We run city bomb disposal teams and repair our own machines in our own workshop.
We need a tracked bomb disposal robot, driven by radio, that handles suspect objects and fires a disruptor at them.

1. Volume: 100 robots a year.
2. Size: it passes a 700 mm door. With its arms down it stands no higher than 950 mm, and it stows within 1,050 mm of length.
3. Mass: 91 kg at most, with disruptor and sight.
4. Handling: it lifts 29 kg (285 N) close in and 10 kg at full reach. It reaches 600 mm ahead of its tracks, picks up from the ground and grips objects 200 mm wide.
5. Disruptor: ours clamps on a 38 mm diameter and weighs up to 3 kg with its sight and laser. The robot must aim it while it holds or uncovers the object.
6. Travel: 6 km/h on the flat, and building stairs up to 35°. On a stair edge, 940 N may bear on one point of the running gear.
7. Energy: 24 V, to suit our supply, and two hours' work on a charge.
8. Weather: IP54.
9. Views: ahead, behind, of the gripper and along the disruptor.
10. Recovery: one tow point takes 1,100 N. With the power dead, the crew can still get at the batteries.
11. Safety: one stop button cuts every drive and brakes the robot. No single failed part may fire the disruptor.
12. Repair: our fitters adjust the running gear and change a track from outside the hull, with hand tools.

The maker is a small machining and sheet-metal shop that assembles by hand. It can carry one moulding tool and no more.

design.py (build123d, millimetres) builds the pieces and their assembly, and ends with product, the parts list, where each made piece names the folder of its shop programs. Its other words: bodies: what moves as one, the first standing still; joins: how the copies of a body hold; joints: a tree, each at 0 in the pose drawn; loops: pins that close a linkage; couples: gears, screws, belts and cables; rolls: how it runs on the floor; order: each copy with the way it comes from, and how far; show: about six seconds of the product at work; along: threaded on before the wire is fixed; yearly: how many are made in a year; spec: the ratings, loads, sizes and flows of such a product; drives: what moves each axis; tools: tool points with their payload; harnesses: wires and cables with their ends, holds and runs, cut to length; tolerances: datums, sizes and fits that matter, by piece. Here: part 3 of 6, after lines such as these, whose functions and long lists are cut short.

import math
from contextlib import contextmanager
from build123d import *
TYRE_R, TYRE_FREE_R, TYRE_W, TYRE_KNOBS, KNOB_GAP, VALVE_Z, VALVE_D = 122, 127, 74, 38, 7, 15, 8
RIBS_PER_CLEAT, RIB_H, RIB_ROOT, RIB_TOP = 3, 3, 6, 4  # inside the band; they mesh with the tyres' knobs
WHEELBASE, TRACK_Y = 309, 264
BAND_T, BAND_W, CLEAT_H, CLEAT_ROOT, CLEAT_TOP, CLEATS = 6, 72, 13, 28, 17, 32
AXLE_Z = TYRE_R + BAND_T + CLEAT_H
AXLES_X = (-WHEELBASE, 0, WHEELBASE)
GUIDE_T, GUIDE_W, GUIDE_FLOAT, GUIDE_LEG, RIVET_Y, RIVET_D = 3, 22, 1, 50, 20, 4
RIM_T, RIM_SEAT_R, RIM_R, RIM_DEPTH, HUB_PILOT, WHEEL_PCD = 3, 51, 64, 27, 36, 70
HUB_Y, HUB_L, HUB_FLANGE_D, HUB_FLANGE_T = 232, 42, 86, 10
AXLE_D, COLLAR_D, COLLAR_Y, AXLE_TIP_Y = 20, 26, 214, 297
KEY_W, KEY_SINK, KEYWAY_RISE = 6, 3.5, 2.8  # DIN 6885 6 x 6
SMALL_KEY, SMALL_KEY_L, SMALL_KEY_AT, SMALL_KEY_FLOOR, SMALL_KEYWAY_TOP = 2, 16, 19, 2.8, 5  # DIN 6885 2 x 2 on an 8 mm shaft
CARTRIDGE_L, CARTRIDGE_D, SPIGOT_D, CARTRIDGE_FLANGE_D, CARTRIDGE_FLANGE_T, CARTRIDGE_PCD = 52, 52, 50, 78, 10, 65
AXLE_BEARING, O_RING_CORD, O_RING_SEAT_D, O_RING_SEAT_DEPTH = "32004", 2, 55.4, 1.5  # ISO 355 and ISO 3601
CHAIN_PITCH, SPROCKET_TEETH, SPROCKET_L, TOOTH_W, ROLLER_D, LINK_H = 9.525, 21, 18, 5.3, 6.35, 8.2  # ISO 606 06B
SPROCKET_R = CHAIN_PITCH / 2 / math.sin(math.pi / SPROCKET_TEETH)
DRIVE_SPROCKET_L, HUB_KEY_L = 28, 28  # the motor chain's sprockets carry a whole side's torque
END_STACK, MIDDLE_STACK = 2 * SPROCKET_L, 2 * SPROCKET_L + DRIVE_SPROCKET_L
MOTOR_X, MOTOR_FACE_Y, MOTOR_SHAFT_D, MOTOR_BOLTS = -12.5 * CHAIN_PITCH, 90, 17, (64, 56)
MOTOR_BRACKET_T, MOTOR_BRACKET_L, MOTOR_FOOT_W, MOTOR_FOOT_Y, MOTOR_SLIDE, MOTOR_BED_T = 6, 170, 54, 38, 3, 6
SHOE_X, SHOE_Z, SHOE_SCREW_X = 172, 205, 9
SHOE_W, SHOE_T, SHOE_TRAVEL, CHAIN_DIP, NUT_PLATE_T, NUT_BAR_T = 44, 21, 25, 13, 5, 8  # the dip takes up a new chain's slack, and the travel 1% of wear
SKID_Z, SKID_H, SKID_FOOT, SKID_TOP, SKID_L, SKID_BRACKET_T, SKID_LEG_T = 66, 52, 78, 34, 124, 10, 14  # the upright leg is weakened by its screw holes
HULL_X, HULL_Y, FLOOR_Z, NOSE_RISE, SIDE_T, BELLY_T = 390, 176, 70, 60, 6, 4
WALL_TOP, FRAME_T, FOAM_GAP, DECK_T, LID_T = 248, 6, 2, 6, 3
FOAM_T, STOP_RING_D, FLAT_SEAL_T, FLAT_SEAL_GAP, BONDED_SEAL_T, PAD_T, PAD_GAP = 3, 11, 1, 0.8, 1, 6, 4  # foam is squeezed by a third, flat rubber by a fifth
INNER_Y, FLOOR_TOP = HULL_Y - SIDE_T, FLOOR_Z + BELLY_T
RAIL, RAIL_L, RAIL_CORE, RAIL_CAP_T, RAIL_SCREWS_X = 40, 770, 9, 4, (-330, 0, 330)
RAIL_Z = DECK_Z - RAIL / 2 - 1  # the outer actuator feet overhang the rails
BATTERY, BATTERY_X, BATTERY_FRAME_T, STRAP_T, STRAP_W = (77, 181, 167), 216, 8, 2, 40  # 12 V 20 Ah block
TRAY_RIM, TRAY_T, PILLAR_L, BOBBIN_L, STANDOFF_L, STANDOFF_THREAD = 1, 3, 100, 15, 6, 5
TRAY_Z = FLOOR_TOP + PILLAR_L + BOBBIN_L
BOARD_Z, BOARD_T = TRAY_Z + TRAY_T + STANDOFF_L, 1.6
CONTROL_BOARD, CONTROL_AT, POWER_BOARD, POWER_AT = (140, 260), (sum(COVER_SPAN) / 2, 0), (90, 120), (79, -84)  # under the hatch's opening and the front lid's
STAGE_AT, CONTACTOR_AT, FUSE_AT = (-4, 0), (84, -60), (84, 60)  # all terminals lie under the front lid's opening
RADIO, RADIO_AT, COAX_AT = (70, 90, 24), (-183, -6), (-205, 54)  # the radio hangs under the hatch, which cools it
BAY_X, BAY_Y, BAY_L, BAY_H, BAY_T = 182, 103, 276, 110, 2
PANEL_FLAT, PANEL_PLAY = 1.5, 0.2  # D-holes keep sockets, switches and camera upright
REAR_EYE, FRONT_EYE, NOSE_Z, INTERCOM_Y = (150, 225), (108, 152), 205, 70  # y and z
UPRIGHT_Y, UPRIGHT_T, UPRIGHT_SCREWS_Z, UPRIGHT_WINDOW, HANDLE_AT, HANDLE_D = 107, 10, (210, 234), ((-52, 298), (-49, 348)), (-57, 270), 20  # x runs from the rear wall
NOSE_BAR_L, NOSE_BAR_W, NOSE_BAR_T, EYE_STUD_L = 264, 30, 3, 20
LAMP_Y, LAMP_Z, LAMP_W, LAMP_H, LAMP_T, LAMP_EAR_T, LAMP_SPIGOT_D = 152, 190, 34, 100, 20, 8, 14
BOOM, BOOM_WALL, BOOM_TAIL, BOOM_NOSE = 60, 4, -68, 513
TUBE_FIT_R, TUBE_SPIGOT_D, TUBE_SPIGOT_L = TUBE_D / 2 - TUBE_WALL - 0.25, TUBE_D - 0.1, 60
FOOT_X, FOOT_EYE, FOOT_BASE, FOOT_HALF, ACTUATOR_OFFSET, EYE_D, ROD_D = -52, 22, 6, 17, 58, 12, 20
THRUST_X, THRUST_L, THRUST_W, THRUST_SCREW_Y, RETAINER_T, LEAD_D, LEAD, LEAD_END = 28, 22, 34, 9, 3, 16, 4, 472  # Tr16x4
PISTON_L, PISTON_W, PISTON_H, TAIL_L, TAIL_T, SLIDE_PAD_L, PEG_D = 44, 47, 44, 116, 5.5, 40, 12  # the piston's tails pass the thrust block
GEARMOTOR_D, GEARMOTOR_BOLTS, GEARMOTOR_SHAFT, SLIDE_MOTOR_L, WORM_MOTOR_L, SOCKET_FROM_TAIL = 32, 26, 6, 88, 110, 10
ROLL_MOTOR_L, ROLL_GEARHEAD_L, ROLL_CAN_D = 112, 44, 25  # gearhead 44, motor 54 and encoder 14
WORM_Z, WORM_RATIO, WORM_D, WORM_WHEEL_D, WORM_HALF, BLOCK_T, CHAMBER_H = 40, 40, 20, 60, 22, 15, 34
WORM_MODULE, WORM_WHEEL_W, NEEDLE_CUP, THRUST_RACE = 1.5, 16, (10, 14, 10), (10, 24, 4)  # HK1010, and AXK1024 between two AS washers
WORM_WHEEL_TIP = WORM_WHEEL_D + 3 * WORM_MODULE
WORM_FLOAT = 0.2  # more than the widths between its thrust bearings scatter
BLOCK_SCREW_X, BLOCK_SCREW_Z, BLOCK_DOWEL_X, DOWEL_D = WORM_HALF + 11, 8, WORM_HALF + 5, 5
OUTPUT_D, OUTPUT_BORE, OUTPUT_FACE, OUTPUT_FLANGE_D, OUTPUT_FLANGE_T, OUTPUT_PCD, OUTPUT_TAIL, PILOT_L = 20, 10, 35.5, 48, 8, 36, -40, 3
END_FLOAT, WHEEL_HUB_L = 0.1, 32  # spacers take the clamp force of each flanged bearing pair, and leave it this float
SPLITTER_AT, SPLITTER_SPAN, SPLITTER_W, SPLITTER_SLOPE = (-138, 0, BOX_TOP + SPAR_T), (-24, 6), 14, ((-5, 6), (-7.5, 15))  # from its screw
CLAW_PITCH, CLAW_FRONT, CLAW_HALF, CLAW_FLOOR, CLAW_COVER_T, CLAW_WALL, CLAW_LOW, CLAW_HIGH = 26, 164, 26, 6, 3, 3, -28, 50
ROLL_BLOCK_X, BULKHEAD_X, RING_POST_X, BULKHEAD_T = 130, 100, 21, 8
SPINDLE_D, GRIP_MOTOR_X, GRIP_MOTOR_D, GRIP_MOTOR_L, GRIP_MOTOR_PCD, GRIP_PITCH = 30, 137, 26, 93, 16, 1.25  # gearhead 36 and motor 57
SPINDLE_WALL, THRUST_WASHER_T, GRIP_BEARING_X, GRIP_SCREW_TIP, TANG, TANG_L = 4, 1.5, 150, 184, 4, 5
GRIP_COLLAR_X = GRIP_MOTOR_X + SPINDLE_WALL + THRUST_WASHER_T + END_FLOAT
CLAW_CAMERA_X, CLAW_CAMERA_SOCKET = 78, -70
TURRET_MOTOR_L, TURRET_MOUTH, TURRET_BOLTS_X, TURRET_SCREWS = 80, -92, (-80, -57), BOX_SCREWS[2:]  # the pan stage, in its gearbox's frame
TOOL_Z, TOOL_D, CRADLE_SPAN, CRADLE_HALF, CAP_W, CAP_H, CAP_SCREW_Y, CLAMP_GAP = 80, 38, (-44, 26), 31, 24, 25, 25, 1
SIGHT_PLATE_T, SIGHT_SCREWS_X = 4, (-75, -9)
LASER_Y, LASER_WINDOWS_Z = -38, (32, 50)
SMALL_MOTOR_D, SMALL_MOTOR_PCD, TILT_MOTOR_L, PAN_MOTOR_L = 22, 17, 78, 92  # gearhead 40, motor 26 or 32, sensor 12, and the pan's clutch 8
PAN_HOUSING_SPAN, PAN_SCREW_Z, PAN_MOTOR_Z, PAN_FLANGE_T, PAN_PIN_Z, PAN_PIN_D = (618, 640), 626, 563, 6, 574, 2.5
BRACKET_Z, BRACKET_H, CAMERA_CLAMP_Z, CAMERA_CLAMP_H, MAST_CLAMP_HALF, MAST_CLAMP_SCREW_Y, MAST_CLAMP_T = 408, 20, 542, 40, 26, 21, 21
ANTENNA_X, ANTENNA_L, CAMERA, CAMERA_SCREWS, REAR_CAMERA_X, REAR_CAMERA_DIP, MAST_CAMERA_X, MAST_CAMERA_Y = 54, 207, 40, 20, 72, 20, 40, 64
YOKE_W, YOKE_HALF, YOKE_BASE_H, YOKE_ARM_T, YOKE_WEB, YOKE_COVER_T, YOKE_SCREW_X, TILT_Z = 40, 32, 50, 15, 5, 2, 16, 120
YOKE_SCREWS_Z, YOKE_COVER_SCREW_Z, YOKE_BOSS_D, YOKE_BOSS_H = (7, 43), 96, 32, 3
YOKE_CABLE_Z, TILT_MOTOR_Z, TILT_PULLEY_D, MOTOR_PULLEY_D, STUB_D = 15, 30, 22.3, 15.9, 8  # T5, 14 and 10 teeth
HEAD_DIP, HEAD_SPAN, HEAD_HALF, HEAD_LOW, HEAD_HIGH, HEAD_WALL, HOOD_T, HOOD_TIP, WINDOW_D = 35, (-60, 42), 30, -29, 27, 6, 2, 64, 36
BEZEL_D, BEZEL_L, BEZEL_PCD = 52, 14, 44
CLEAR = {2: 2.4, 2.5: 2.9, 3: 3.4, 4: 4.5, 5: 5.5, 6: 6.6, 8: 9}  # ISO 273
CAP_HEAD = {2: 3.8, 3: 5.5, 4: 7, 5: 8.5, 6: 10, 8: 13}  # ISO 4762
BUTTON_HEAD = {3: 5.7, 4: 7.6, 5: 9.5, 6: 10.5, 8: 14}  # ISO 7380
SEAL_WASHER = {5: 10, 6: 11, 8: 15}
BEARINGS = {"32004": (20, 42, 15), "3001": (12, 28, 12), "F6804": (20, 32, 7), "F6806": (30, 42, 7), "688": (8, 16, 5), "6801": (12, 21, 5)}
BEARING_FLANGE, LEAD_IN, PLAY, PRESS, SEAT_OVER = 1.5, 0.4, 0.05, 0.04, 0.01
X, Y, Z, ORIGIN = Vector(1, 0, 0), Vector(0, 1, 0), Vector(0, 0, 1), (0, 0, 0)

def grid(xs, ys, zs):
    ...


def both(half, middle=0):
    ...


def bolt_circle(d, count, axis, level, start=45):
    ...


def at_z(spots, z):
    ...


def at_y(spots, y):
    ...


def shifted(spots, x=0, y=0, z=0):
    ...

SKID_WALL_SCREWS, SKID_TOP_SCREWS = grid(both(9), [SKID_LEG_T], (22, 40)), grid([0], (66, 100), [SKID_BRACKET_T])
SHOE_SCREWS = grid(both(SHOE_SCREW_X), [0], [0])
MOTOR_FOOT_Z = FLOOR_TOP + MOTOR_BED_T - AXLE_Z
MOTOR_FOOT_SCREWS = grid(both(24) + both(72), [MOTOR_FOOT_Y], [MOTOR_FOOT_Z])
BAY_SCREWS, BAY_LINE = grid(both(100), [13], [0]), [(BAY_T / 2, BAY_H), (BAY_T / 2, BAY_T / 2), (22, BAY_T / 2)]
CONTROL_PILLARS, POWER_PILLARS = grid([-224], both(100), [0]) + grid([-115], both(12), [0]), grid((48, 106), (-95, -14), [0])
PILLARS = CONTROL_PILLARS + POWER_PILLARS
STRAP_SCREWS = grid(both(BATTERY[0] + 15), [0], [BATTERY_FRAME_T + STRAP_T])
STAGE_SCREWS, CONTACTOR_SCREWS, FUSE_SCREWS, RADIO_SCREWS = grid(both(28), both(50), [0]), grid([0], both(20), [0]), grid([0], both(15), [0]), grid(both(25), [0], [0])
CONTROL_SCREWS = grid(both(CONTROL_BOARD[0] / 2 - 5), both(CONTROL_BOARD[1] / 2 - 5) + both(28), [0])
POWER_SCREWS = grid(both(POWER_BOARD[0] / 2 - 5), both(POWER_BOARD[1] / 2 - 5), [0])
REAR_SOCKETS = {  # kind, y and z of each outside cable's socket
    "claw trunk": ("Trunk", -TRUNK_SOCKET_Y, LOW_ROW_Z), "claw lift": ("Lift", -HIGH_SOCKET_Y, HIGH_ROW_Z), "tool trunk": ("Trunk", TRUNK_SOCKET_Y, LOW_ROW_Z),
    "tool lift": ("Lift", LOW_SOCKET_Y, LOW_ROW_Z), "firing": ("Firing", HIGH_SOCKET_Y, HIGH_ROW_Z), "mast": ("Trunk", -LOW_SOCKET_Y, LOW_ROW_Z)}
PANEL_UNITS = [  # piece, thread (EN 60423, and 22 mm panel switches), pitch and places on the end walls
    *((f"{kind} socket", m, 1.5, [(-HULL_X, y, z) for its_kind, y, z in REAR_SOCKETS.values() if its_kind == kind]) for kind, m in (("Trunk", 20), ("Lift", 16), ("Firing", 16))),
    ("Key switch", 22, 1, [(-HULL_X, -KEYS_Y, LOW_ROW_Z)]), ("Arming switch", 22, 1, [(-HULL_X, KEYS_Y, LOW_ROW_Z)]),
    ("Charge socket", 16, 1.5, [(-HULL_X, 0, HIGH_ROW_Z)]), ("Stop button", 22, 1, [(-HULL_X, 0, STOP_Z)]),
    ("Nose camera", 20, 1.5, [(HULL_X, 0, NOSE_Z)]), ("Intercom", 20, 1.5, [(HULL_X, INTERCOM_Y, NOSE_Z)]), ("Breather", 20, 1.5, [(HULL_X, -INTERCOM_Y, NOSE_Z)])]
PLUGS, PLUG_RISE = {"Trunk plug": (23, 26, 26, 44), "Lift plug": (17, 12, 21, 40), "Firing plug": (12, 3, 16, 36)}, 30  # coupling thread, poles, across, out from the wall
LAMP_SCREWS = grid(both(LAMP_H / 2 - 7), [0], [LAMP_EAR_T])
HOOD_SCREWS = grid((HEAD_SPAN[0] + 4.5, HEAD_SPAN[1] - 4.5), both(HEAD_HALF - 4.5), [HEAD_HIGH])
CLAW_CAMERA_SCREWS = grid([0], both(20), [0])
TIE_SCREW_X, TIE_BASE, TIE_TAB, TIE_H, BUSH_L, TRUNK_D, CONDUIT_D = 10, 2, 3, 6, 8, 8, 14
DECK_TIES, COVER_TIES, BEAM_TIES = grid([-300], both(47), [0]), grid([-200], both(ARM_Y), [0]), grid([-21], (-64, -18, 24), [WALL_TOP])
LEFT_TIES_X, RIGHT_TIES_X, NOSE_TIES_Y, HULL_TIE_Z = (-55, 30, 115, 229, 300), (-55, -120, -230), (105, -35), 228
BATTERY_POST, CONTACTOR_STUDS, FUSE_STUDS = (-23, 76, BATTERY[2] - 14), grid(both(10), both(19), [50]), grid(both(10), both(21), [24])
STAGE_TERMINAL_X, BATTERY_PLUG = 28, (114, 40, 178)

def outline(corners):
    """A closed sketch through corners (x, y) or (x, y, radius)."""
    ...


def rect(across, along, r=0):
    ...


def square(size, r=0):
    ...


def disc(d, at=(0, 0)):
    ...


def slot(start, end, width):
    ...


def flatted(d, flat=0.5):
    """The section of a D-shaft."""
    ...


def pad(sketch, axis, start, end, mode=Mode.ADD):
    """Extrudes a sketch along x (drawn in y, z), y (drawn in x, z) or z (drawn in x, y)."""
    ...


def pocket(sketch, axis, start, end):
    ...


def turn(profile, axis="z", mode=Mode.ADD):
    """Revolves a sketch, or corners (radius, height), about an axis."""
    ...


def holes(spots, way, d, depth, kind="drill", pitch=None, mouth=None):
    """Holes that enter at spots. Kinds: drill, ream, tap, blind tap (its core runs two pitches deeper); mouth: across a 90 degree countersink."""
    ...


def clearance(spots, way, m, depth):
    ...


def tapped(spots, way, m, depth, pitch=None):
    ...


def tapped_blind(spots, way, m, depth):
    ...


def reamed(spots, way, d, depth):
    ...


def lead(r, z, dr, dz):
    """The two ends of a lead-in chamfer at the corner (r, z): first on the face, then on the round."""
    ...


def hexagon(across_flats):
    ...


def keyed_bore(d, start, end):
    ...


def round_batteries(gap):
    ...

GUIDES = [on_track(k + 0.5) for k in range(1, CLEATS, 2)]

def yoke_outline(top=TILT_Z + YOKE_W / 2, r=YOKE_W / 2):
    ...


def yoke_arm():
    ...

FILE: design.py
def make_yoke_arm():
    """Carries the tilt motor and its belt."""
    with BuildPart() as arm:
        yoke_arm()
        holes([(0, YOKE_WEB, TILT_MOTOR_Z)], -Y, 12, YOKE_WEB)  # the motor shifts in its holes, and is set to the belt's centres by a gauge
        holes(grid(both(SMALL_MOTOR_PCD / 2), [YOKE_WEB], [TILT_MOTOR_Z]), -Y, 2.8, YOKE_WEB)
    return arm.part


def make_yoke_wiring_arm():
    """Takes the tilt motor's tail, whose plug lies open under the cover, and the wires that climb past it."""
    with BuildPart() as arm:
        yoke_arm()
        pocket(disc(31, (0, TILT_MOTOR_Z)), "y", YOKE_WEB, YOKE_ARM_T)
        pocket(slot((0, 22), (0, TILT_MOTOR_Z), SMALL_MOTOR_D + 2), "y", 0, YOKE_WEB)
    return arm.part

def make_yoke_cover():
    with BuildPart() as cover:
        pad(yoke_outline(), "y", 0, YOKE_COVER_T)
        pad(disc(YOKE_BOSS_D, (0, TILT_Z)), "y", 0, YOKE_COVER_T + YOKE_BOSS_H)
        clearance(grid(both(YOKE_SCREW_X), [YOKE_COVER_T], (YOKE_SCREWS_Z[0], YOKE_COVER_SCREW_Z)), -Y, 3, YOKE_COVER_T)
    return cover.part


def make_camera_housing():
    with BuildPart() as housing:
        pad(rect(HEAD_SPAN, both(HEAD_HALF), 3), "z", HEAD_LOW, HEAD_HIGH)
        pocket(rect((HEAD_SPAN[0] + 5, HEAD_SPAN[1] - HEAD_WALL), both(HEAD_HALF - HEAD_WALL), 10.5), "z", HEAD_LOW + 4, HEAD_HIGH)
        holes([(HEAD_SPAN[1], 0, 0)], -X, WINDOW_D - 6, HEAD_WALL + 1)
        holes([(HEAD_SPAN[1], 0, 0)], -X, WINDOW_D + 1, 3)
        for hand in (-1, 1):
            reamed([(0, hand * HEAD_HALF, 0)], Y * -hand, STUB_D, HEAD_WALL)
        holes(grid((-35, 5), [0], [HEAD_LOW]), Z, CLEAR[3], 4, mouth=2.24 * 3)  # ISO 10642
        tapped_blind(HOOD_SCREWS, -Z, 3, 8)
        tapped(bolt_circle(BEZEL_PCD, 4, "x", HEAD_SPAN[1]), -X, 3, HEAD_WALL + 1)
    return housing.part


def make_lens_bezel():
    bore, r = WINDOW_D / 2 - 1, BEZEL_D / 2
    with BuildPart() as bezel:
        turn([(bore, 0), (r, 0), *lead(r, BEZEL_L, -2, -2)[::-1], (bore + 1.5, BEZEL_L), (bore, 2)])
        clearance(bolt_circle(BEZEL_PCD, 4, "z", 0), Z, 3, BEZEL_L)
    return bezel.part


def make_camera_hood():
    with BuildPart() as hood:
        pad(rect((HEAD_SPAN[0], HOOD_TIP), both(HEAD_HALF), 3), "z", 0, HOOD_T)
        clearance(at_z(HOOD_SCREWS, 0), Z, 3, HOOD_T)
    return hood.part


def make_tilt_stub():
    r, seat, gap, tip = (STUB_D + SEAT_OVER / 2) / 2, (STUB_D + PRESS) / 2, YOKE_HALF - HEAD_HALF, YOKE_HALF - HEAD_HALF + YOKE_ARM_T - 1
    with BuildPart() as stub:
        turn([(0, -HEAD_WALL), *lead(seat, -HEAD_WALL, -1, 1), (seat, 0), (r + 1.2, 0), (r + 1.2, gap), (r, gap), *lead(r, tip, -1, -1)[::-1], (0, tip)])
        pocket(rect(both(r), (gap + YOKE_WEB + 0.5, tip)), "x", r - 0.5, r)
    return stub.part


def make_cable_stub():
    r, seat, gap = (STUB_D + SEAT_OVER / 2) / 2, (STUB_D + PRESS) / 2, YOKE_HALF - HEAD_HALF
    with BuildPart() as stub:
        turn([(2.6, -HEAD_WALL), *lead(seat, -HEAD_WALL, -1, 1), (seat, 0), (r + 1.2, 0), (r + 1.2, gap), (r, gap), *lead(r, gap + YOKE_WEB, -1, -1)[::-1], (2.6, gap + YOKE_WEB)])
    return stub.part


# ---------------------------------------------------------------- Standard parts
def make_screw(kind, m, length):
    r, tip = m / 2, 0.12 * m
    shank = [(0, -length), (r - tip, -length), (r, tip - length)]
    with BuildPart() as screw:
        if kind == "Cap":
            top = m
            turn(shank + [(r, 0), (CAP_HEAD[m] / 2, 0), (CAP_HEAD[m] / 2, top), (0, top)])
        elif kind == "Button":
            top, rim = 0.55 * m, BUTTON_HEAD[m] / 2
            turn(shank + [(r, 0), (rim, 0), (rim, 0.25 * top), (0.5 * rim, top), (0, top)])
        elif kind == "Countersunk":
            top = 0
            turn(shank + [(r, -0.62 * m), (1.12 * m, 0), (0, 0)])
        else:
            top = 0
            turn(shank + [(r, 0), (0, 0)])
        if kind == "Hexagon":
            pad(hexagon(13), "z", 0, 5.3)
        else:
            pocket(hexagon(0.8 * m if kind == "Cap" else 0.55 * m), "z", top - 0.4 * m, top)
    return screw.part


def make_ring(outside, bore, length):
    with BuildPart() as ring:
        turn(rect((bore / 2, outside / 2), (0, length)))
    return ring.part


def make_o_ring(bore, cord):
    with BuildPart() as ring:
        Torus((bore + cord) / 2, cord / 2)
    return ring.part


def make_dowel(length, d=DOWEL_D):
    r = (d + SEAT_OVER) / 2
    with BuildPart() as pin:
        turn([(0, 0), *lead(r, 0, -1, 1), *lead(r, length, -1, -1)[::-1], (0, length)])
    return pin.part


def make_bonded_seal(outside, bore):
    """The lip stands proud of the ring, which stops the squeeze at a fifth."""
    lip, proud = bore / 2 + 0.85, BONDED_SEAL_T / 8
    with BuildPart() as seal:
        turn(rect((lip, outside / 2), (0, BONDED_SEAL_T)))
        turn(rect((bore / 2, lip), (-proud, BONDED_SEAL_T + proud)))
    return seal.part


def make_sealing_screw(m, length):
    """A button head over a captive bonded seal, which bears on the work."""
    with BuildPart() as screw:
        add(make_screw("Button", m, length).moved(Pos(0, 0, BONDED_SEAL_T)))
        pad(disc(SEAL_WASHER[m]), "z", 0, BONDED_SEAL_T)
    return screw.part


def make_standoff():
    with BuildPart() as standoff:
        pad(hexagon(5.5), "z", 0, STANDOFF_L)
        pad(disc(3), "z", -STANDOFF_THREAD, 0)
        pocket(disc(3), "z", STANDOFF_L - STANDOFF_THREAD, STANDOFF_L)
    return standoff.part


def make_lock_nut(m, flats, high, overall):
    with BuildPart() as nut:
        pad(hexagon(flats), "z", 0, high)
        turn([(0, high), (0.47 * flats, high), (0.4 * flats, overall), (0, overall)])
        pocket(disc(m), "z", 0, overall)
    return nut.part


def make_shaft_nut(m, outside):
    with BuildPart() as nut:
        turn([(m / 2, 0), (m / 2 + 1.7, 0), (outside / 2, 1.5), (outside / 2, 6), (m / 2, 6)])
        with PolarLocations(outside / 2, 4):
            Box(3, 4, 14, mode=Mode.SUBTRACT)
    return nut.part


def make_shoulder_screw(d, length, m, thread):
    with BuildPart() as screw:
        r, head = (d - PLAY) / 2, 0.75 * d
        turn([(0, -length - thread), (m / 2, -length - thread), (m / 2, -length), (r, -length), (r, 0), (head, 0), (head, 0.65 * d), (0, 0.65 * d)])
        pocket(hexagon(d / 2), "z", 0.25 * d, d)
    return screw.part


def make_bearing_ring(kind, inner):
    bore, outside, width = BEARINGS[kind]
    split = bore / 2 + 0.16 * (outside - bore)
    with BuildPart() as ring:
        if inner:
            turn(rect((bore / 2, split), (0, width)))
        else:
            turn(rect((split + PLAY, outside / 2), (0.3, width - 0.3)))
            turn(rect((outside / 2 - 0.14 * (outside - bore), outside / 2), (0, width)))
            if kind.startswith("F"):
                turn(rect((outside / 2, outside / 2 + 1.5), (width - BEARING_FLANGE, width)))
    return ring.part


def make_key(length, size=KEY_W, round_ends=True):
    with BuildPart() as key:
        pad(rect(both(size / 2), both(length / 2), size / 2 * round_ends), "x", 0, size)
    return key.part


def make_rivet():
    r, grip = RIVET_D / 2, BAND_T + GUIDE_T
    with BuildPart() as rivet:
        turn([(0, 1.2), (5, 1.2), (5.5, 0), (r, 0), (r, -grip), (3.5, -grip), (2, -grip - 2), (0, -grip - 2.4)])
    return rivet.part


def make_stepped(*steps):
    """A plain round part from its steps (diameter, from, to)."""
    with BuildPart() as part:
        for d, start, end in steps:
            pad(disc(d), "z", start, end)
    return part.part


def make_bobbin():
    with BuildPart() as bobbin:
        add(make_stepped((5, -8, 0), (15, 0, BOBBIN_L)))
        pocket(disc(5), "z", BOBBIN_L - 7, BOBBIN_L)
    return bobbin.part


def make_tow_eye():
    with BuildPart() as eye:
        add(make_stepped((8, -EYE_STUD_L, 0), (20, 0, 6)))
        with Locations(Pos(0, 0, 18) * Rot(0, 90, 0)):
            Torus(14, 4)
    return eye.part


def make_tie_mount(screwed=True):
    with BuildPart() as saddle:
        pad(rect((-5, TIE_SCREW_X + 5), both(5), 2) if screwed else square(19, 2), "z", 0, TIE_BASE)
        pad(rect(both(4.5), both(3)), "z", TIE_BASE, TIE_H)
        pocket(rect(both(2.8), (TIE_BASE, TIE_H - 1.8)), "y", -3, 3)
        if screwed:
            pad(disc(9, (TIE_SCREW_X, 0)), "z", TIE_BASE, TIE_TAB)
            clearance([(TIE_SCREW_X, 0, 0)], Z, 4, TIE_TAB)
    return saddle.part


def make_cable_splitter():
    (tail, nose), (low, high) = SPLITTER_SPAN, SPLITTER_SLOPE
    with BuildPart() as splitter:
        pad(outline([(tail, 0), (nose, 0), (nose, TIE_TAB, 1), (low[0], TIE_TAB), low, high, (tail, high[1], 1)]), "y", *both(SPLITTER_W / 2))
        clearance([ORIGIN], Z, 4, TIE_TAB)
    return splitter.part


def make_mast_grommet():
    with BuildPart() as grommet:
        turn([(6.75, -1.5, 1), (10.5, -1.5, 1), (10.5, 0), (8.25, 0), (8.25, 4.5), (6.75, 4.5, 1)])
    return grommet.part


def make_coax_bulkhead():
    with BuildPart() as bulkhead:
        add(make_stepped((6.35, -DECK_T - 8, 11), (10, -DECK_T, 0)))
        pad(hexagon(14), "z", 0, 3)
    return bulkhead.part


def make_rail_cap():
    with BuildPart() as cap:
        pad(square(RAIL, 3), "z", 0, RAIL_CAP_T)
        chamfer(cap.edges().group_by(Axis.Z)[-1], RAIL_CAP_T / 2)
        pad(disc(RAIL_CORE), "z", -8, 0)
    return cap.part


def make_tail_cap():
    with BuildPart() as cap:
        pad(square(BOOM, 2), "x", -3, 0)
        pad(square(BOOM - 2 * BOOM_WALL, 2), "x", 0, 7)
        pocket(square(BOOM - 2 * BOOM_WALL - 4, 2), "x", 0, 7)
    return cap.part


# ---------------------------------------------------------------- Bought units
SOCKETS = {"M12 3": (15.4, 0, 9), "push-pull 5": (12.4, 0, 10), "M8 4": (11.4, 0, 7), "M8 6": (11.4, 0, 7), "M5 3": (7.4, 0, 5), "SMA": (8.4, 0, 4), "JST XH 3": (10.2, 6.1, 5), "JST GH 5": (7.9, 4.6, 3), "JST SH 5": (6.4, 3.2, 2.5),
           **{f"JST PH {pins}": (2 * pins + 2.2, 4.9, 4.5) for pins in (2, 4, 5, 10)}}  # long, wide (0: round), deep
PORTS = {  # plug, mouth, way out and row of each unit's sockets
    "Telescope motor": [("push-pull 5", (GEARMOTOR_D / 2, 0, SOCKET_FROM_TAIL - SLIDE_MOTOR_L), X, Y)],
    "Worm motor": [("push-pull 5", (GEARMOTOR_D / 2, 0, SOCKET_FROM_TAIL - WORM_MOTOR_L), X, Y)],
    "Turret motor": [("push-pull 5", (GEARMOTOR_D / 2, 0, SOCKET_FROM_TAIL - TURRET_MOTOR_L), X, Y)],
    "Roll motor": [("JST PH 5", (-ROLL_CAN_D / 2, 0, 5 - ROLL_MOTOR_L), -X, Y)],
    "Tilt motor": [("JST GH 5", (SMALL_MOTOR_D / 2, 0, 4 - TILT_MOTOR_L), X, Y)],
    "Zoom camera": [("JST SH 5", (0, -16, 0), -Y, X)],
    "Drive camera": [("M8 4", (0, -12, -CAMERA / 2), -Z, Y)],
    "Claw camera": [("JST PH 4", (CLAW_CAMERA_SOCKET, 0, CLAW_WALL), Z, Y)],
    "Sighting camera": [("M8 6", (-8, 18, 28), Y, X), ("M5 3", (-30, 18, 28), Y, X)],
    "Aiming laser": [("M5 3", (-14, 12, 34), Y, X)],
    "Disruptor barrel": [("M12 3", (45, 18, 0), Y, X)],  # only the firing line has M12 plugs
    "Nose camera": [("JST PH 4", (0, 0, -24), -Z, Y)],
    "Intercom": [("JST PH 5", (0, 0, -24), -Z, Y)],
    "Head lamp": [("JST PH 2", (0, 0, -BELLY_T - 1), -Z, Y)],
    "Radio": [("JST PH 10", (RADIO[0] / 2, -28, 9), X, Y), ("SMA", (20, -RADIO[1] / 2, 12), -Y, X)],
    "Drive stage": [("JST XH 3", (STAGE_TERMINAL_X - 4, 10, 36), Z, Y)],
}


def make_socketed(name, body):
    with BuildPart() as unit:
        add(body)
        for plug, mouth, out, row in PORTS[name]:
            long, wide, deep = SOCKETS[plug]
            with BuildSketch(Plane(mouth, x_dir=row, z_dir=out)):
                add(rect(both(long / 2), both(wide / 2)) if wide else disc(long) - disc(0.7 * long))
            extrude(amount=-deep, mode=Mode.SUBTRACT)
    return unit.part


def make_tyre():
    """At its free size. The track is 31 mm short of that and flattens 30 mm of the tread's width, so the air sets its tension: 550 N at 1.5 bar."""
    bead = RIM_DEPTH + 0.4  # stretched over the rim halves and squeezed between them
    tread, root, wall = TYRE_FREE_R, TYRE_R - RIB_H - 1, TYRE_W / 2
    half = [(RIM_SEAT_R - 1.2, bead, RIM_T), (RIM_R + 1, bead, 0), (RIM_R + 3, wall - 4, 2), (90, wall + 0.5, 50), (tread, wall - 4, 5),
            (tread, RIVET_Y + 6.5, 0), (root + 1, RIVET_Y + 6.5, 0), (root + 1, RIVET_Y - 6.5, 0), (tread, RIVET_Y - 6.5, 0)]
    with BuildPart() as notch:
        edge = [(tread + 3, wall + 4), (102, wall + 4), (102, wall - 3), (root, wall - 9)]
        pad(outline(edge + [(r, -z) for r, z in reversed(edge)]), "y", *both(KNOB_GAP / 2))
    with BuildPart() as tyre:
        turn(half + [(r, -z, f) for r, z, f in reversed(half)])
        turn(rect((RIM_R + 8, RIM_R + 11), both(wall - 1.5), 1))  # the rib that guards the rim
        with PolarLocations(0, TYRE_KNOBS):
            add(notch.part, mode=Mode.SUBTRACT)
        pad(disc(VALVE_D, (0, VALVE_Z)), "x", RIM_SEAT_R - 14, RIM_SEAT_R)  # the tube's angled valve
        pad(disc(VALVE_D - 1, (RIM_SEAT_R - 10, 0)), "z", VALVE_Z, RIM_DEPTH + RIM_T)
    return tyre.part


def make_sprocket(bore, length):
    with BuildPart() as sprocket:
        pad(disc(2 * SPROCKET_R + 4), "z", 0, TOOTH_W)
        with PolarLocations(SPROCKET_R + 0.6, SPROCKET_TEETH):
            Cylinder(ROLLER_D / 2 + 0.6, 3 * TOOTH_W, mode=Mode.SUBTRACT)
        add(make_stepped((38, TOOTH_W, length - 2), (COLLAR_D + 1, length - 2, length)))
        keyed_bore(bore, 0, length)
    return sprocket.part


def chain_loop(span, across, shoe):
    """The chain's path round both sprockets, so much wider across; a shoe presses the upper strand down."""
    r = SPROCKET_R + across / 2
    if shoe is None:
        return slot((0, 0), (span, 0), 2 * r)
    rear, front = (r * math.tan(math.pi / 4 + math.atan(CHAIN_DIP / run) / 2) + PLAY for run in (shoe, span - shoe))
    return outline([(-r, -r, r), (span + r, -r, r), (span + r, front, r), (shoe, r - CHAIN_DIP, SHOE_W / 2), (-r, rear, r)])


def make_chain(span, shoe=None):
    with BuildPart() as chain:
        for y in (-2.8, TOOTH_W + 0.2):
            pad(chain_loop(span, LINK_H, shoe), "y", y, y + 2.6)
            pocket(chain_loop(span, -LINK_H, shoe), "y", y, y + 2.6)
        pad(chain_loop(span, ROLLER_D, shoe), "y", -0.2, TOOTH_W + 0.2)  # the rollers as one band
        pocket(chain_loop(span, 4, shoe), "y", -0.2, TOOTH_W + 0.2)
    return chain.part


def make_drive_motor(hand):
    """The mounting face is y = 0, and the shaft points to hand * y."""
    inward = lambda a, b: sorted((-hand * a, -hand * b))
    with BuildPart() as motor:
        pad(rect((-50, 46), both(42), 12), "y", *inward(0, 68))
        pad(disc(30), "y", *inward(-MOTOR_BRACKET_T, 0))
        pad(disc(78, (-hand * 41, 0)), "x", -175, -49)
        pad(disc(66, (-hand * 41, 0)), "x", -208, -175)
        pocket(disc(MOTOR_SHAFT_D + PLAY), "y", *inward(-MOTOR_BRACKET_T, 40))
        holes(grid(both(MOTOR_BOLTS[0] / 2), [0], both(MOTOR_BOLTS[1] / 2)), Y * -hand, 6, 14)
    return motor.part


def make_drive_shaft():
    seat, tip = (INNER_Y - stack - MOTOR_FACE_Y for stack in (MIDDLE_STACK, END_STACK))
    with BuildPart() as shaft:
        add(make_stepped((MOTOR_SHAFT_D, -39.9, tip), (22, MOTOR_BRACKET_T + 0.1, seat)))
        pocket(rect(both(KEY_W / 2), (seat, tip)), "x", MOTOR_SHAFT_D / 2 - KEY_SINK, MOTOR_SHAFT_D)
        holes([(0, 0, tip)], -Z, 8, 16)
    return shaft.part


def make_actuator_case():
    with BuildPart() as case:
        pad(outline([(14, -18, 4), (90, -18, 4), (90, 56, 6), (-17, 56, 8), (-17, 24, 6), (14, 16)]), "y", -21, 21)
        pad(rect(both(21), (-18, 56), 15), "x", -17, 90, Mode.INTERSECT)
        pad(slot((0, 0), (16, 0), 22), "y", -7.8, 7.8)
        pad(disc(32), "x", 90, 208)
        pad(disc(34), "x", 196, 208)  # the wiper's collar
        pad(disc(18, (0, 38)), "x", -21, -17)
        pocket(hexagon(6).moved(Pos(0, 38)), "x", -21, -13)  # a key here winds the boom up without power
        pocket(disc(ROD_D + 0.1), "x", 30, 208)
        pocket(disc(EYE_D), "y", -8, 8)
    return case.part


def make_actuator_rod():
    with BuildPart() as rod:
        pad(disc(ROD_D), "x", -200, 0)
        pad(disc(23), "y", -16.8, 16.8)
        pocket(disc(EYE_D), "y", -17, 17)
    return rod.part


def make_flanged_gearmotor(length, pilot, tail_r=0):
    with BuildPart() as motor:
        pad(square(GEARMOTOR_D + 0.4, 2), "z", -7, 0)
        turn([(0, -length), (GEARMOTOR_D / 2, -length, tail_r), (GEARMOTOR_D / 2, -7), (0, -7)])
        pad(disc(pilot - PLAY), "z", 0, 1.5)
        pocket(disc(GEARMOTOR_SHAFT + PLAY), "z", -15, 1.5)
        holes(grid(both(GEARMOTOR_BOLTS / 2), both(GEARMOTOR_BOLTS / 2), [0]), -Z, 3, 7)
    return motor.part


def make_gearmotor(d, length, pilot, shaft, m, spots, *can):
    with BuildPart() as motor:
        add(make_stepped((d, -length, 0), (pilot, 0, 2), *can))
        pocket(disc(shaft + PLAY), "z", -15, 2)
        holes(spots, -Z, m, 6)
    return motor.part


def make_grip_motor_shaft():
    root = GRIP_COLLAR_X - GRIP_MOTOR_X
    with BuildPart() as shaft:
        pad(disc(8), "z", -14.9, root + TANG_L)
        for y in both(TANG):
            pocket(rect(both(4), both(TANG / 2, y)), "z", root - 0.5, root + TANG_L)
    return shaft.part


def make_pan_motor_shaft():
    with BuildPart() as shaft:
        pad(disc(GEARMOTOR_SHAFT), "z", -14.9, 15)
        holes([(0, GEARMOTOR_SHAFT / 2, PAN_PIN_Z - PAN_MOTOR_Z)], -Y, PAN_PIN_D + PLAY / 2, GEARMOTOR_SHAFT)
    return shaft.part


def make_motor_shaft(d, length, flat_from):
    with BuildPart() as shaft:
        pad(disc(d), "z", -14.9, flat_from)
        pad(flatted(d), "z", flat_from, length)
    return shaft.part


def make_roll_motor_shaft():
    with BuildPart() as shaft:
        pad(disc(8), "z", -14.9, 28)
        pocket(rect(both(SMALL_KEY / 2), both(SMALL_KEY_L / 2, SMALL_KEY_AT), SMALL_KEY / 2), "x", SMALL_KEY_FLOOR, SMALL_KEYWAY_TOP)
    return shaft.part


def make_lead_screw():
    seat = THRUST_X + THRUST_L
    with BuildPart() as screw:
        add(make_stepped((12, THRUST_X + 2, seat), (LEAD_D, seat, LEAD_END)))
        pocket(flatted(GEARMOTOR_SHAFT), "z", THRUST_X, seat)
    return screw.part


def make_lead_nut():
    r = TUBE_FIT_R
    with BuildPart() as nut:
        add(make_ring(2 * r, LEAD_D + 0.1, PISTON_L))
        for hand in (-1, 1):
            holes([(hand * r, 0, PISTON_L / 2)], X * -hand, 5, 7)
    return nut.part


def make_worm():  # its thread is drawn at the root
    end, collar = WORM_HALF + NEEDLE_CUP[2], WORM_HALF - THRUST_RACE[2] - WORM_FLOAT / 2
    with BuildPart() as worm:
        add(make_stepped((NEEDLE_CUP[0], -end, end), (WORM_D - 2.4 * WORM_MODULE, -collar, collar), (WORM_D, -collar, 3 - collar), (WORM_D, collar - 3, collar)))
        pocket(flatted(GEARMOTOR_SHAFT), "z", -end, -15)
    return worm.part


def make_worm_wheel():  # its teeth are drawn at their tips
    half = WHEEL_HUB_L / 2
    with BuildPart() as wheel:
        add(make_stepped((34, -half, half), (WORM_WHEEL_TIP, *both(WORM_WHEEL_W / 2))))
        turn(disc(WORM_D - 2 * WORM_MODULE, (WORM_Z, 0)), mode=Mode.SUBTRACT)  # the throat
        keyed_bore(OUTPUT_D, -half, half)
    return wheel.part


def make_slip_ring():
    with BuildPart() as ring:
        add(make_stepped((12.5, -12, BULKHEAD_T), (26, -2.5, 0)))
        pocket(disc(8 + PLAY), "z", 0, BULKHEAD_T)
        holes(grid([0], both(10), [0]), -Z, CLEAR[3], 2.5)
    return ring.part


def make_pulley(d, bore):
    with BuildPart() as pulley:
        add(make_stepped((d + 2, 0, 0.5), (d - 0.5, 0.5, 6.5)))
        pocket(flatted(bore + PLAY), "z", 0, 6.5)
    return pulley.part


def make_tilt_belt():
    with BuildPart() as belt:
        for grow, mode in ((0.75, Mode.ADD), (-0.25, Mode.SUBTRACT)):
            small, large, span = MOTOR_PULLEY_D / 2 + grow, TILT_PULLEY_D / 2 + grow, TILT_Z - TILT_MOTOR_Z
            lean = math.asin((large - small) / span)
            low, high = small * math.tan(math.pi / 4 - lean / 2), large * math.tan(math.pi / 4 + lean / 2)
            pad(outline([(-low, -small, small), (low, -small, small), (high, span + large, large), (-high, span + large, large)]), "y", 0, 6, mode)
    return belt.part


def make_zoom_camera():
    with BuildPart() as camera:
        pad(rect((-48, 18), both(16), 2), "z", HEAD_LOW + 4, 20)
        pad(disc(28), "x", 18, HEAD_SPAN[1] - HEAD_WALL - 1)
        holes(grid((-35, 5), [0], [HEAD_LOW + 4]), Z, 3, 6)
    return camera.part


def make_drive_camera():
    """Looks along x between four lamps; it is screwed on by its +y face."""
    half = CAMERA / 2
    with BuildPart() as camera:
        pad(square(CAMERA, 3), "x", -half, half)
        holes([(half, 0, 0)], -X, 18, 3)
        holes(grid([half], both(13), both(13)), -X, 6, 1)
        holes(grid(both(CAMERA_SCREWS / 2), [half], [0]), -Y, 4, 8)
    return camera.part


def make_claw_camera():
    with BuildPart() as camera:
        pad(outline([(-80, 0), (-80, -3), (-30, -4), (44, -18, 3), (48, 0)]), "y", -14, 14)
        pad(rect(both(6), both(25), 4), "z", -3, 0)
        pad(disc(13.6, (CLAW_CAMERA_SOCKET, 0)), "z", 0, CLAW_WALL)
        holes([(50, 0, -9)], -X, 11, 7)
        holes(CLAW_CAMERA_SCREWS, -Z, CLEAR[3], 3)
    return camera.part


def panel_thread(m, length, flat=PANEL_FLAT):
    pad(flatted(m, flat) if flat else disc(m), "z", -length, 0)


def make_panel_unit(m, inside, flats, d, out, recess, flat=PANEL_FLAT):
    """Goes through a wall at z = 0 from outside, and seals under its shoulder: a socket, a camera, an intercom."""
    with BuildPart() as unit:
        add(make_stepped((m - 4, -inside, 0), (d, 0, out)))
        panel_thread(m, 8, flat)
        pad(hexagon(flats), "z", 0, 4)
        pocket(disc(d - 5), "z", out - recess, out)
    return unit.part


def make_head_lamp():
    """Stands along x, with three lenses."""
    with BuildPart() as lamp:
        pad(rect(both(LAMP_H / 2), both(LAMP_W / 2), 5), "z", 0, LAMP_EAR_T)
        pad(rect(both(LAMP_H / 2 - 13), both(LAMP_W / 2), 5), "z", LAMP_EAR_T, LAMP_T)
        chamfer(lamp.edges().group_by(Axis.Z)[-1], 1.5)
        pad(disc(LAMP_SPIGOT_D), "z", -BELLY_T - 1, 0)
        holes(grid((-22, 0, 22), [0], [LAMP_T]), -Z, 14, 3.5, mouth=20)
        clearance(LAMP_SCREWS, -Z, 5, LAMP_EAR_T)
    return lamp.part


def make_panel_nut(m):
    with BuildPart() as nut:
        pad(hexagon(m + 4), "z", 0, 3.5)
        pocket(disc(m), "z", 0, 3.5)
    return nut.part


def make_angled_plug(name):
    m, _, d, length = PLUGS[name]
    with BuildPart() as plug:
        turn([(m / 2, 4), (d / 2, 4), (d / 2, 22), (d / 2 - 2, 22), (d / 2 - 2, length, 3), (0, length), (0, 14), (m / 2, 14)])
        pad(disc(0.6 * d, (0, length - d / 2)), "x", 0, PLUG_RISE)
    return plug.part


def make_key_switch():
    with BuildPart() as switch:
        add(make_stepped((18, -30, 0), (28, 0, 8)))
        panel_thread(22, 10)
        pad(rect(both(10), (7, 28), 5), "y", -1.5, 1.5)
    return switch.part


def make_stop_button():
    with BuildPart() as button:
        add(make_stepped((18, -30, 0), (28, 0, 14), (16, 14, 24), (40, 24, 38)))
        panel_thread(22, 10)
    return button.part


def make_antenna():
    with BuildPart() as antenna:
        turn([(0, -BRACKET_H - 4), (8, -BRACKET_H - 4), (8, 0), (12, 0), (12, 40), (9.5, 50), (9.5, ANTENNA_L - 22), (11, ANTENNA_L - 22), (11, ANTENNA_L, 4), (0, ANTENNA_L)])
    return antenna.part


def terminals(spots):
    for x, y, z in spots:
        pad(disc(5, (x, y)), "z", z, z + 9)


def make_battery_tape():  # takes up the blocks' tolerance
    with BuildPart() as tape:
        pad(round_batteries(FOAM_GAP), "z", 0, BATTERY_FRAME_T)
        pocket(round_batteries(FOAM_GAP - FOAM_T), "z", 0, BATTERY_FRAME_T)
    return tape.part


def make_battery():
    with BuildPart() as battery:
        pad(rect(both(BATTERY[0] / 2), both(BATTERY[1] / 2), 3), "z", 0, BATTERY[2])
        for hand in (-1, 1):
            pocket(rect((-BATTERY[0] / 2, -8), both(16, hand * BATTERY_POST[1])), "z", BATTERY_POST[2], BATTERY[2])
        terminals(grid(BATTERY_POST[:1], both(BATTERY_POST[1]), BATTERY_POST[2:]))
    return battery.part


def make_box_unit(size, spots, studs=(), fins=0, finned=1):
    """An electrical unit that stands on its tapped M5 holes; the fins are on its half toward finned * x."""
    with BuildPart() as unit:
        pad(rect(both(size[0] / 2), both(size[1] / 2), 3), "z", 0, size[2])
        for k in range(fins):
            pocket(rect(both(size[0] / 2, finned * size[0] / 2), both(2.5, (k - (fins - 1) / 2) * 9)), "z", size[2] - 8, size[2])
        holes(spots, Z, 5, 10)
        terminals(studs)
    return unit.part


def make_tool_body():
    """The breech, and the recoil tube that throws its counter-shot aft."""
    with BuildPart() as body:
        turn([(0, -330), (11, -330), (11, -337), (17, -337, 2), (17, -310), (15, -308), (15, -52), (TOOL_D / 2, -50), (TOOL_D / 2, 28), (0, 28)], "x")
    return body.part


def make_tool_barrel():
    """The chamber, the water barrel and its nozzle, which shoots along x."""
    with BuildPart() as barrel:
        turn([(0, 28), (18, 28), (18, 62), (13, 72), (13, 166), (18, 172), (18, 204, 3), (9, 206), (9, 222, 2), (6, 222), (6, 172), (0, 172)], "x")
    return barrel.part


def make_laser_box():
    """Both windows look along x, past the cradle's right side."""
    with BuildPart() as box:
        pad(rect((-98, 0), (22, 60), 3), "y", LASER_Y - 10, 12)
        pad(rect(both(18), (8, 28), 2), "x", -3, 0)
        for z in LASER_WINDOWS_Z:
            pad(disc(15, (LASER_Y, z)), "x", 0, 8)
        holes(grid([0], both(12), [14]), -X, CLEAR[4], 3)
        holes(grid([8], [LASER_Y], LASER_WINDOWS_Z), -X, 12, 4)
    return box.part


def make_sight():
    """Its lens looks along x, from under the sun hood."""
    with BuildPart() as sight:
        pad(rect((-105, 28), both(16), 2), "z", 0, 10)
        pad(rect(both(18), (6, 44), 3), "x", -50, 30)
        pad(rect((-54, 62), both(19), 2), "z", 44, 46)
        pad(disc(30, (0, 26)), "x", 30, 50)
        holes([(50, 0, 26)], -X, 20, 5, mouth=26)
        pad(rect(both(15), (8, 46), 4), "x", -82, -58)
        pad(disc(28, (0, 25)), "x", -110, -50)
        fillet(sight.edges().group_by(Axis.X)[0], 5)
        holes(grid(SIGHT_SCREWS_X, [0], [0]), Z, 5, 8)
    return sight.part


# ---------------------------------------------------------------- Places, bodies and order of assembly
PLACES, BODIES, JOINS, JOINTS, COUPLES, LOOPS, DRIVES, TOOLS, WHEELS, NAMED = {}, {"hull": []}, [], [], [], [], [], [], [], {}
ORDER, MOUNTS, HOLDS = [[]], [(Location(), "hull")], {}


def along(spot, way, x=None):
    """The place at spot whose z points along way."""
    return Plane(spot, x_dir=x or (Z if abs(way.Z) < 0.5 else X), z_dir=way).location


def point(spot, frame=None):
    return [round(v, 4) for v in ((frame or MOUNTS[-1][0]) * Pos(*spot)).position]


def heading(way, frame=None):
    return [round(v, 7) for v in ((frame or MOUNTS[-1][0]) * Pos(*way)).position - (frame or MOUNTS[-1][0]).position]


@contextmanager
def mount(place=Location(), body=None):
    """What follows is placed from here, and belongs to this body."""
    MOUNTS.append((MOUNTS[-1][0] * place, body or MOUNTS[-1][1]))
    yield
    MOUNTS.pop()


@contextmanager
def aside(name, come, travel):
    """A sub-assembly that is built on the bench and then fitted."""
    ORDER.append([])
    yield
    steps = ORDER.pop()
    ORDER[-1] += [{"group": name, "steps": steps}, {"put": ["@" + name], "from": heading(come), "travel": travel}]


def new_copy(piece, place, body=None):
    PLACES.setdefault(piece, []).append(MOUNTS[-1][0] * place)
    name = f"{piece}-{len(PLACES[piece])}"
    BODIES.setdefault(body or MOUNTS[-1][1], []).append(name)
    return name


def step(names, come, travel, **how):
    ORDER[-1].append({"put": names, **(how or {"from": heading(come), "travel": travel})})


def put(piece, place=Location(), come=Z, travel=60, body=None, join=None, **how):
    name = new_copy(piece, place, body)
    step([name], come, travel, **how)
    if join:
        JOINS.append([name, *join])
    return name


def put_each(piece, spots, out, travel=30, **how):
    names = [new_copy(piece, along(spot, out)) for spot in spots]
    step(names, out, travel, **how)
    return names


def screws(kind, m, length, spots, out, **how):  # set with threadlocker in metal, which also seals threads through the hull; no join is listed for it
    return put_each(f"{kind} screw M{m}x{length}", spots, out, length + 10, **how)


def sealed_nuts(m, spots, out, **how):
    put_each(f"Bonded seal M{m}", spots, out, **how)
    put_each(f"Lock nut M{m}", shifted(spots, *out * BONDED_SEAL_T), out, **how)


def from_above(*moves):
    """A way in that comes down from above and ends with these moves, listed from the piece's place outward."""
    return [heading(move) for move in (*moves, Z * 220)]

def put_unit(fixed, moving, place, come, travel, body, moving_place=Location()):
    names = [new_copy(fixed, place), new_copy(moving, place * moving_place, body)]
    step(names, come, travel)
    return names


def bearing(kind, place, come, turning, seat=None, travel=30):
    outer, inner = put_unit(f"Bearing {kind} outer", f"Bearing {kind} inner", place, come, travel, turning)
    if seat:
        JOINS.append([outer, seat, "press"])
    return outer, inner


def joint(name, moves, at, axis, span=None, kind="hinge", on=None):
    JOINTS.append({"name": name, "type": kind, "on": on or MOUNTS[-1][1], "moves": moves, "at": point(at), "axis": heading(axis), **({"range": list(span)} if span else {})})


def drive(name, motor, rated, peak, speed, **more):
    DRIVES.append({"joint": name, "by": motor, "rated": rated, "peak": peak, "speed": speed, **more})
    NAMED[name] = motor[0]


def tie_mount(name, spot, up, bundle, way=X, sense=1, stuck_to=None, detour=ORIGIN, screw=6):
    """A saddle for a cable tie; the bundle runs over it along sense * way."""
    with mount(along(spot, up, way)):
        if stuck_to:
            saddle = put("Adhesive tie mount", join=(stuck_to, "glue"), path=[heading(Z * 40 + detour), [0, 0, 150]])
        else:
            saddle = put("Tie mount", travel=15)
            screws("Button", 4, screw, [(TIE_SCREW_X, 0, TIE_TAB)], Z)
        HOLDS[name] = {"tie": saddle, "at": point((0, 0, TIE_H + bundle / 2)), "along": heading(X * sense)}


def cable_bush(name, seat, bore, sense=1):
    """A rubber bush that ends at the origin; the wires are threaded through it along sense * z."""
    bush = put(f"Cable bush {bore}", Pos(0, 0, -BUSH_L), travel=15, join=(seat, "press"))
    HOLDS[name] = {"by": bush, "at": point((0, 0, -BUSH_L / 2)), "along": heading(Z * sense)}


def plug_in(*cables):
    """Screws the plugs of these cables onto their sockets in the rear wall, and gives the last."""
    with mount(MOUNTS[-1][0].inverse(), "hull"):
        for cable in cables:
            kind, y, z = REAR_SOCKETS[cable]
            NAMED[cable] = put(f"{kind} plug", along((-HULL_X, y, z), -X), -X, 30)
    return NAMED[cable]


def fit_hull():
    with aside("hull weldment", Z, 10):  # TIG
        belly = put("Belly")
        put("Battery frame", Pos(BATTERY_X, 0, FLOOR_TOP), Z, 200, join=(belly, "weld"))
        sides = [put("Hull side", Rot(0, 0, angle) * Pos(0, INNER_Y, 0), way, join=(belly, "weld")) for angle, way in ((180, -Y), (0, Y))]
        for side, angle in zip(sides, (180, 0)):
            bed = put("Motor bed", Pos(MOTOR_X, 0, FLOOR_TOP) * Rot(0, 0, angle) * Pos(0, MOTOR_FACE_Y, 0), Z, 200)
            JOINS.extend([bed, wall, "weld"] for wall in (belly, side))
        frame = put("Deck frame", Pos(0, 0, WALL_TOP))
        JOINS.extend([frame, wall, "weld"] for wall in (belly, *sides))
    for (name, hand), side, places in zip(SIDES, sides, (RIGHT_TIES_X, LEFT_TIES_X)):
        for k, x in enumerate(places, 1):
            tie_mount(f"{name} {k}", (x, hand * INNER_Y, HULL_TIE_Z), Y * -hand, 5, sense=hand, stuck_to=side)
    for k, spot in enumerate(BEAM_TIES, 1):
        tie_mount(f"beam {k}", spot, -Z, 5, stuck_to=frame, detour=X * -40)
    for k, y in enumerate(NOSE_TIES_Y, 1):
        tie_mount(f"nose {k}", (HULL_X - BELLY_T, y, HULL_TIE_Z), -X, 3, -Y, stuck_to=belly)
    for angle, (eye_y, eye_z) in ((180, REAR_EYE), (0, FRONT_EYE)):
        with mount(Rot(0, 0, angle)):
            with aside(f"rail {angle // 180 + 1}", Y, 60):
                with mount(Pos(0, HULL_Y + RAIL / 2, RAIL_Z)):
                    rail = put("Rail")
                    for way in (-X, X):
                        put("Rail cap", along(way * RAIL_L / 2, way), way, 20, join=(rail, "press"))
                put_each("Rail spacer", grid(RAIL_SCREWS_X, [HULL_Y + RAIL / 2 - 8], [RAIL_Z]), -Y)
            screws("Cap", 6, 35, grid(RAIL_SCREWS_X, [HULL_Y + RAIL / 2 + 8], [RAIL_Z]), Y)
            for k, x in enumerate(both(WHEELBASE / 2)):
                with mount(Pos(x, HULL_Y, SKID_Z + SKID_H)):
                    with aside(f"skid {angle // 90 + k + 1}", Y, 60):
                        put("Skid")
                        put("Skid bracket")
                        screws("Button", 5, 25, SKID_TOP_SCREWS, Z)
                    screws("Button", 5, 20, SKID_WALL_SCREWS, Y)
            if angle == 0:
                put("Nose bar", Pos(HULL_X, 0, eye_z), X)
            put_each("Tow eye", grid([HULL_X + NOSE_BAR_T * (angle == 0)], both(eye_y), [eye_z]), X)
            for y in both(eye_y):
                sealed_nuts(8, [(HULL_X - BELLY_T, y, eye_z)], -X, path=from_above(X * -40, Y * -y))
    with mount(Pos(-HULL_X, 0, 0)):
        with aside("rear handle", -X, 60):
            put("Rear handle", along(at_y([HANDLE_AT], UPRIGHT_T / 2 - UPRIGHT_Y)[0], Y))
            for _, hand in SIDES:
                put("Rear upright", Pos(0, hand * UPRIGHT_Y, 0), Y * hand)
                screws("Button", 8, 20, at_y([HANDLE_AT], hand * (UPRIGHT_Y + UPRIGHT_T / 2)), Y * hand)
        screws("Sealing", 5, 16, grid([BELLY_T], both(UPRIGHT_Y), UPRIGHT_SCREWS_Z), X, path=from_above(X * 40))
    for y in both(LAMP_Y):
        with mount(along((HULL_X, y, LAMP_Z), X)):
            put("Head lamp")
            screws("Button", 5, 12, LAMP_SCREWS, Z)
    for piece, m, _, spots in PANEL_UNITS:
        out = X * math.copysign(1, spots[0][0])
        put_each(piece, spots, out, 50)
        put_each(f"Panel nut M{m}", shifted(spots, *out * -BELLY_T), -out, path=from_above(out * -35))


def fit_drive(side, hand):
    out, sprockets, stacks = Y * hand, {}, (SPROCKET_L, END_STACK, MIDDLE_STACK)
    at = lambda y: along((0, hand * y, 0), out)
    for x, which, row in zip(AXLES_X, ("rear", "middle", "front"), (("Sprocket", "Axle spacer"), ("Sprocket", "Sprocket", "Driven sprocket"), ("Axle spacer", "Sprocket"))):
        wheel, stack = f"{side} {which} wheel", stacks[len(row) - 1]
        with mount(Pos(x, 0, AXLE_Z)):
            joint(wheel, wheel, (0, hand * (INNER_Y + COLLAR_Y) / 2, 0), Y)
            with aside(f"{side} {which} cartridge", out, 100):
                seat = put("Cartridge", at(INNER_Y))
                put("Cartridge O-ring", at(HULL_Y - O_RING_SEAT_DEPTH / 2), -out)
                bearing(AXLE_BEARING, at(INNER_Y), -out, wheel, seat)
                put("Bearing spacer", at(INNER_Y + BEARINGS[AXLE_BEARING][2]), out, body=wheel)
                bearing(AXLE_BEARING, at(COLLAR_Y - BEARINGS[AXLE_BEARING][2]), out, wheel, seat)
                put("Axle seal", at(COLLAR_Y + 1), out, join=(seat, "press"))
                put("Middle axle" if which == "middle" else "End axle", at(0), out, 120, wheel)
                for middle, length in ((HUB_Y + HUB_L / 2, HUB_KEY_L), (INNER_Y - stack / 2, stack - 1)):
                    put(f"Key 6x6x{length}", at(middle) * Pos(AXLE_D / 2 - KEY_SINK, 0, 0), Z, 50, wheel)
            screws("Cap", 6, 16, bolt_circle(CARTRIDGE_PCD, 4, "y", hand * (HULL_Y + CARTRIDGE_FLANGE_T)), out)
            with mount(body=wheel):
                way_in = from_above(out * -70, X * (70 if x <= 0 else -70))
                sprockets[which] = [put(piece, at(INNER_Y - reach), path=way_in) for reach, piece in zip(stacks, row)]
                end = INNER_Y - stack - 2
                put("End washer", at(end), path=way_in)
                screws("Button", 8, 16, [(0, hand * end, 0)], -out, path=way_in)
    output, seat, bracket = f"{side} drive", INNER_Y - MIDDLE_STACK, Pos(0, hand * MOTOR_FACE_Y, 0) * Rot(0, 0, 90 - 90 * hand)
    with mount(Pos(MOTOR_X, 0, AXLE_Z)):
        joint(output, output, (0, hand * MOTOR_FACE_Y, 0), Y)
        with aside(f"{side} motor", Z, 220):
            put("Motor bracket", bracket)
            motor = put_unit(f"{side.title()} drive motor", f"{side.title()} drive shaft", Pos(0, hand * MOTOR_FACE_Y, 0), -out, 120, output, at(0))
            screws("Button", 6, 16, grid(both(MOTOR_BOLTS[0] / 2), [hand * (MOTOR_FACE_Y + MOTOR_BRACKET_T)], both(MOTOR_BOLTS[1] / 2)), out)
            with mount(body=output):
                put("Key 6x6x27", at(seat + DRIVE_SPROCKET_L / 2) * Pos(MOTOR_SHAFT_D / 2 - KEY_SINK, 0, 0))
                pinion = put("Motor sprocket", at(seat), out)
                put("End washer", at(seat + DRIVE_SPROCKET_L), out)
                screws("Button", 8, 16, [(0, hand * (seat + DRIVE_SPROCKET_L + 2), 0)], out)
        feet = [(x, hand * (MOTOR_FACE_Y + y), z) for x, y, z in MOTOR_FOOT_SCREWS]
        put("Motor nut bar", bracket * Pos(0, 0, MOTOR_FOOT_Z + MOTOR_BRACKET_T), path=from_above(X * -120, Z * 12, out * -16))
        screws("Sealing", 8, 25, at_z(feet, FLOOR_Z - AXLE_Z), -Z)
    drive(output, motor, 30, 70, 900, brake=True)
    middle = f"{side} middle wheel"
    for piece, sense, row, which, driver, sprocket in (("Motor chain", -1, 2, "middle", output, pinion), ("Axle chain", -1, 0, "rear", middle, sprockets["middle"][0]), ("Axle chain", 1, 1, "front", middle, sprockets["middle"][1])):
        y = hand * (INNER_Y - stacks[row] + TOOTH_W / 2)
        chain = put(piece, Pos(0, y, AXLE_Z) * Rot(0, 0, 90 - 90 * sense) * Pos(0, -TOOTH_W / 2, 0), in_place="wound")
        COUPLES.append({"follows": f"{side} {which} wheel", "drive": driver, "between": [sprockets[which][row], sprocket], "belt": chain})
    for x, stack, length in ((-SHOE_X, 1, 35), (SHOE_X, 2, 60)):  # two shoes together reach the front chain
        with mount(Pos(x, hand * INNER_Y, SHOE_Z) * Rot(0, 0, 90 - 90 * hand)):
            for k, piece in enumerate(["Chain shoe"] * stack + ["Shoe nut plate"]):
                put(piece, Pos(0, -k * SHOE_T, 0), path=from_above(Z * 2, Y * -24))
            screws("Sealing", 6, length, at_y(SHOE_SCREWS, SIDE_T), Y)
    with mount(Pos(BAY_X, hand * BAY_Y, FLOOR_TOP) * Rot(0, 0, 90 - 90 * hand)):
        put("Bay wall", path=from_above(Z * 12, Y * -12))
        screws("Sealing", 5, 16, at_z(BAY_SCREWS, -BELLY_T), -Z)
        put_each("Lock nut M5", at_z(BAY_SCREWS, BAY_T), Z, 200)


def fit_board(board, spot, bolts, tray, pillars):
    put(tray, Pos(0, 0, TRAY_Z), Z, 100)
    screws("Button", 5, 8, at_z(pillars, TRAY_Z + TRAY_T), Z)
    put_each("Board spacer", shifted(bolts, *spot, TRAY_Z + TRAY_T), Z)
    put(board, Pos(*spot, BOARD_Z), Z, 100)
    return screws("Button", 3, 6, shifted(bolts, *spot, BOARD_Z + BOARD_T), Z)[-1]


def fit_electrics():
    for piece, spot, bolts in (("Drive stage", STAGE_AT, STAGE_SCREWS), ("Contactor", CONTACTOR_AT, CONTACTOR_SCREWS), ("Fuse block", FUSE_AT, FUSE_SCREWS)):
        with mount(Pos(*spot, FLOOR_TOP)):
            put(piece, path=[[FUSE_AT[0] - 10 - spot[0], 0, 1], [0, 0, 200]])
            screws("Sealing", 5, 12, at_z(bolts, -BELLY_T), -Z)
    put_each("Pillar", at_z(PILLARS, FLOOR_TOP), Z, 200)
    screws("Sealing", 5, 12, at_z(PILLARS, FLOOR_Z), -Z)
    put_each("Rubber mount", at_z(PILLARS, FLOOR_TOP + PILLAR_L), Z, 100)
    fit_board("Control board", CONTROL_AT, CONTROL_SCREWS, "Tray", CONTROL_PILLARS)
    with mount(Pos(BATTERY_X, 0, FLOOR_TOP)):
        put("Battery tape", travel=200, join=("Battery frame-1", "glue"))
        for angle in (0, 180):
            put("Battery", Rot(0, 0, angle) * Pos(-BATTERY[0] / 2, 0, 0), Z, 200)
        with aside("battery strap", Z, 200):
            strap = put("Battery strap")
            put("Battery pad", Pos(0, 0, BATTERY[2] + PAD_GAP - PAD_T), -Z, 200, join=(strap, "glue"))
        NAMED["batteries"] = screws("Cap", 5, 8, STRAP_SCREWS, Z)[-1]
    NAMED["boards"] = fit_board("Power board", POWER_AT, POWER_SCREWS, "Power tray", POWER_PILLARS)  # over the contactor, once that is wired


def fit_wheels(side, hand):
    """The riveted track is worked over its three flat tyres, the set goes onto the axles under three nuts, and the tyres are pumped up."""
    out, tyres, wheels = Y * hand, [], [f"{side} {which} wheel" for which in ("rear", "middle", "front")]
    at = lambda y, way=out: along((0, hand * y, 0), way)
    with aside(f"{side} track", out, 100):
        with mount(Pos(0, hand * TRACK_Y, AXLE_Z)):
            track = put("Track", join=(put("Track ply"), "overmould"))
            for guide in GUIDES:
                with mount(guide):
                    bridge = put("Track guide")
                    JOINS.extend([rivet, part, "stake"] for rivet in put_each("Rivet", grid([0], both(RIVET_Y), [-BAND_T]), -Z, path=[heading(Z * -70), heading(Y * 100)]) for part in (bridge, track))
        for x, wheel in zip(AXLES_X, wheels):
            with mount(Pos(x, 0, AXLE_Z), wheel), aside(wheel, out, 100):
                put("Hub", at(HUB_Y))
                with mount(Rot(0, 90 * (x == 0), 0)):  # brings the knobs between the track's ribs
                    put("Rim half", at(TRACK_Y, -out), out)
                    tyres.append(put("Tyre", at(TRACK_Y), out, 100))
                    put("Rim half", at(TRACK_Y), out)
                screws("Hexagon", 8, 16, bolt_circle(WHEEL_PCD, 4, "y", hand * (TRACK_Y + RIM_T)), out)
    for x, wheel, tyre in zip(AXLES_X, wheels, tyres):
        with mount(Pos(x, 0, AXLE_Z), wheel):
            put("Washer M16", at(HUB_Y + HUB_L), out)
            put("Lock nut M16", at(HUB_Y + HUB_L + 3), out)
        WHEELS.append([wheel, tyre])
    COUPLES.append({"follows": wheels[2], "drive": wheels[0], "between": [tyres[2], tyres[0]], "belt": track})
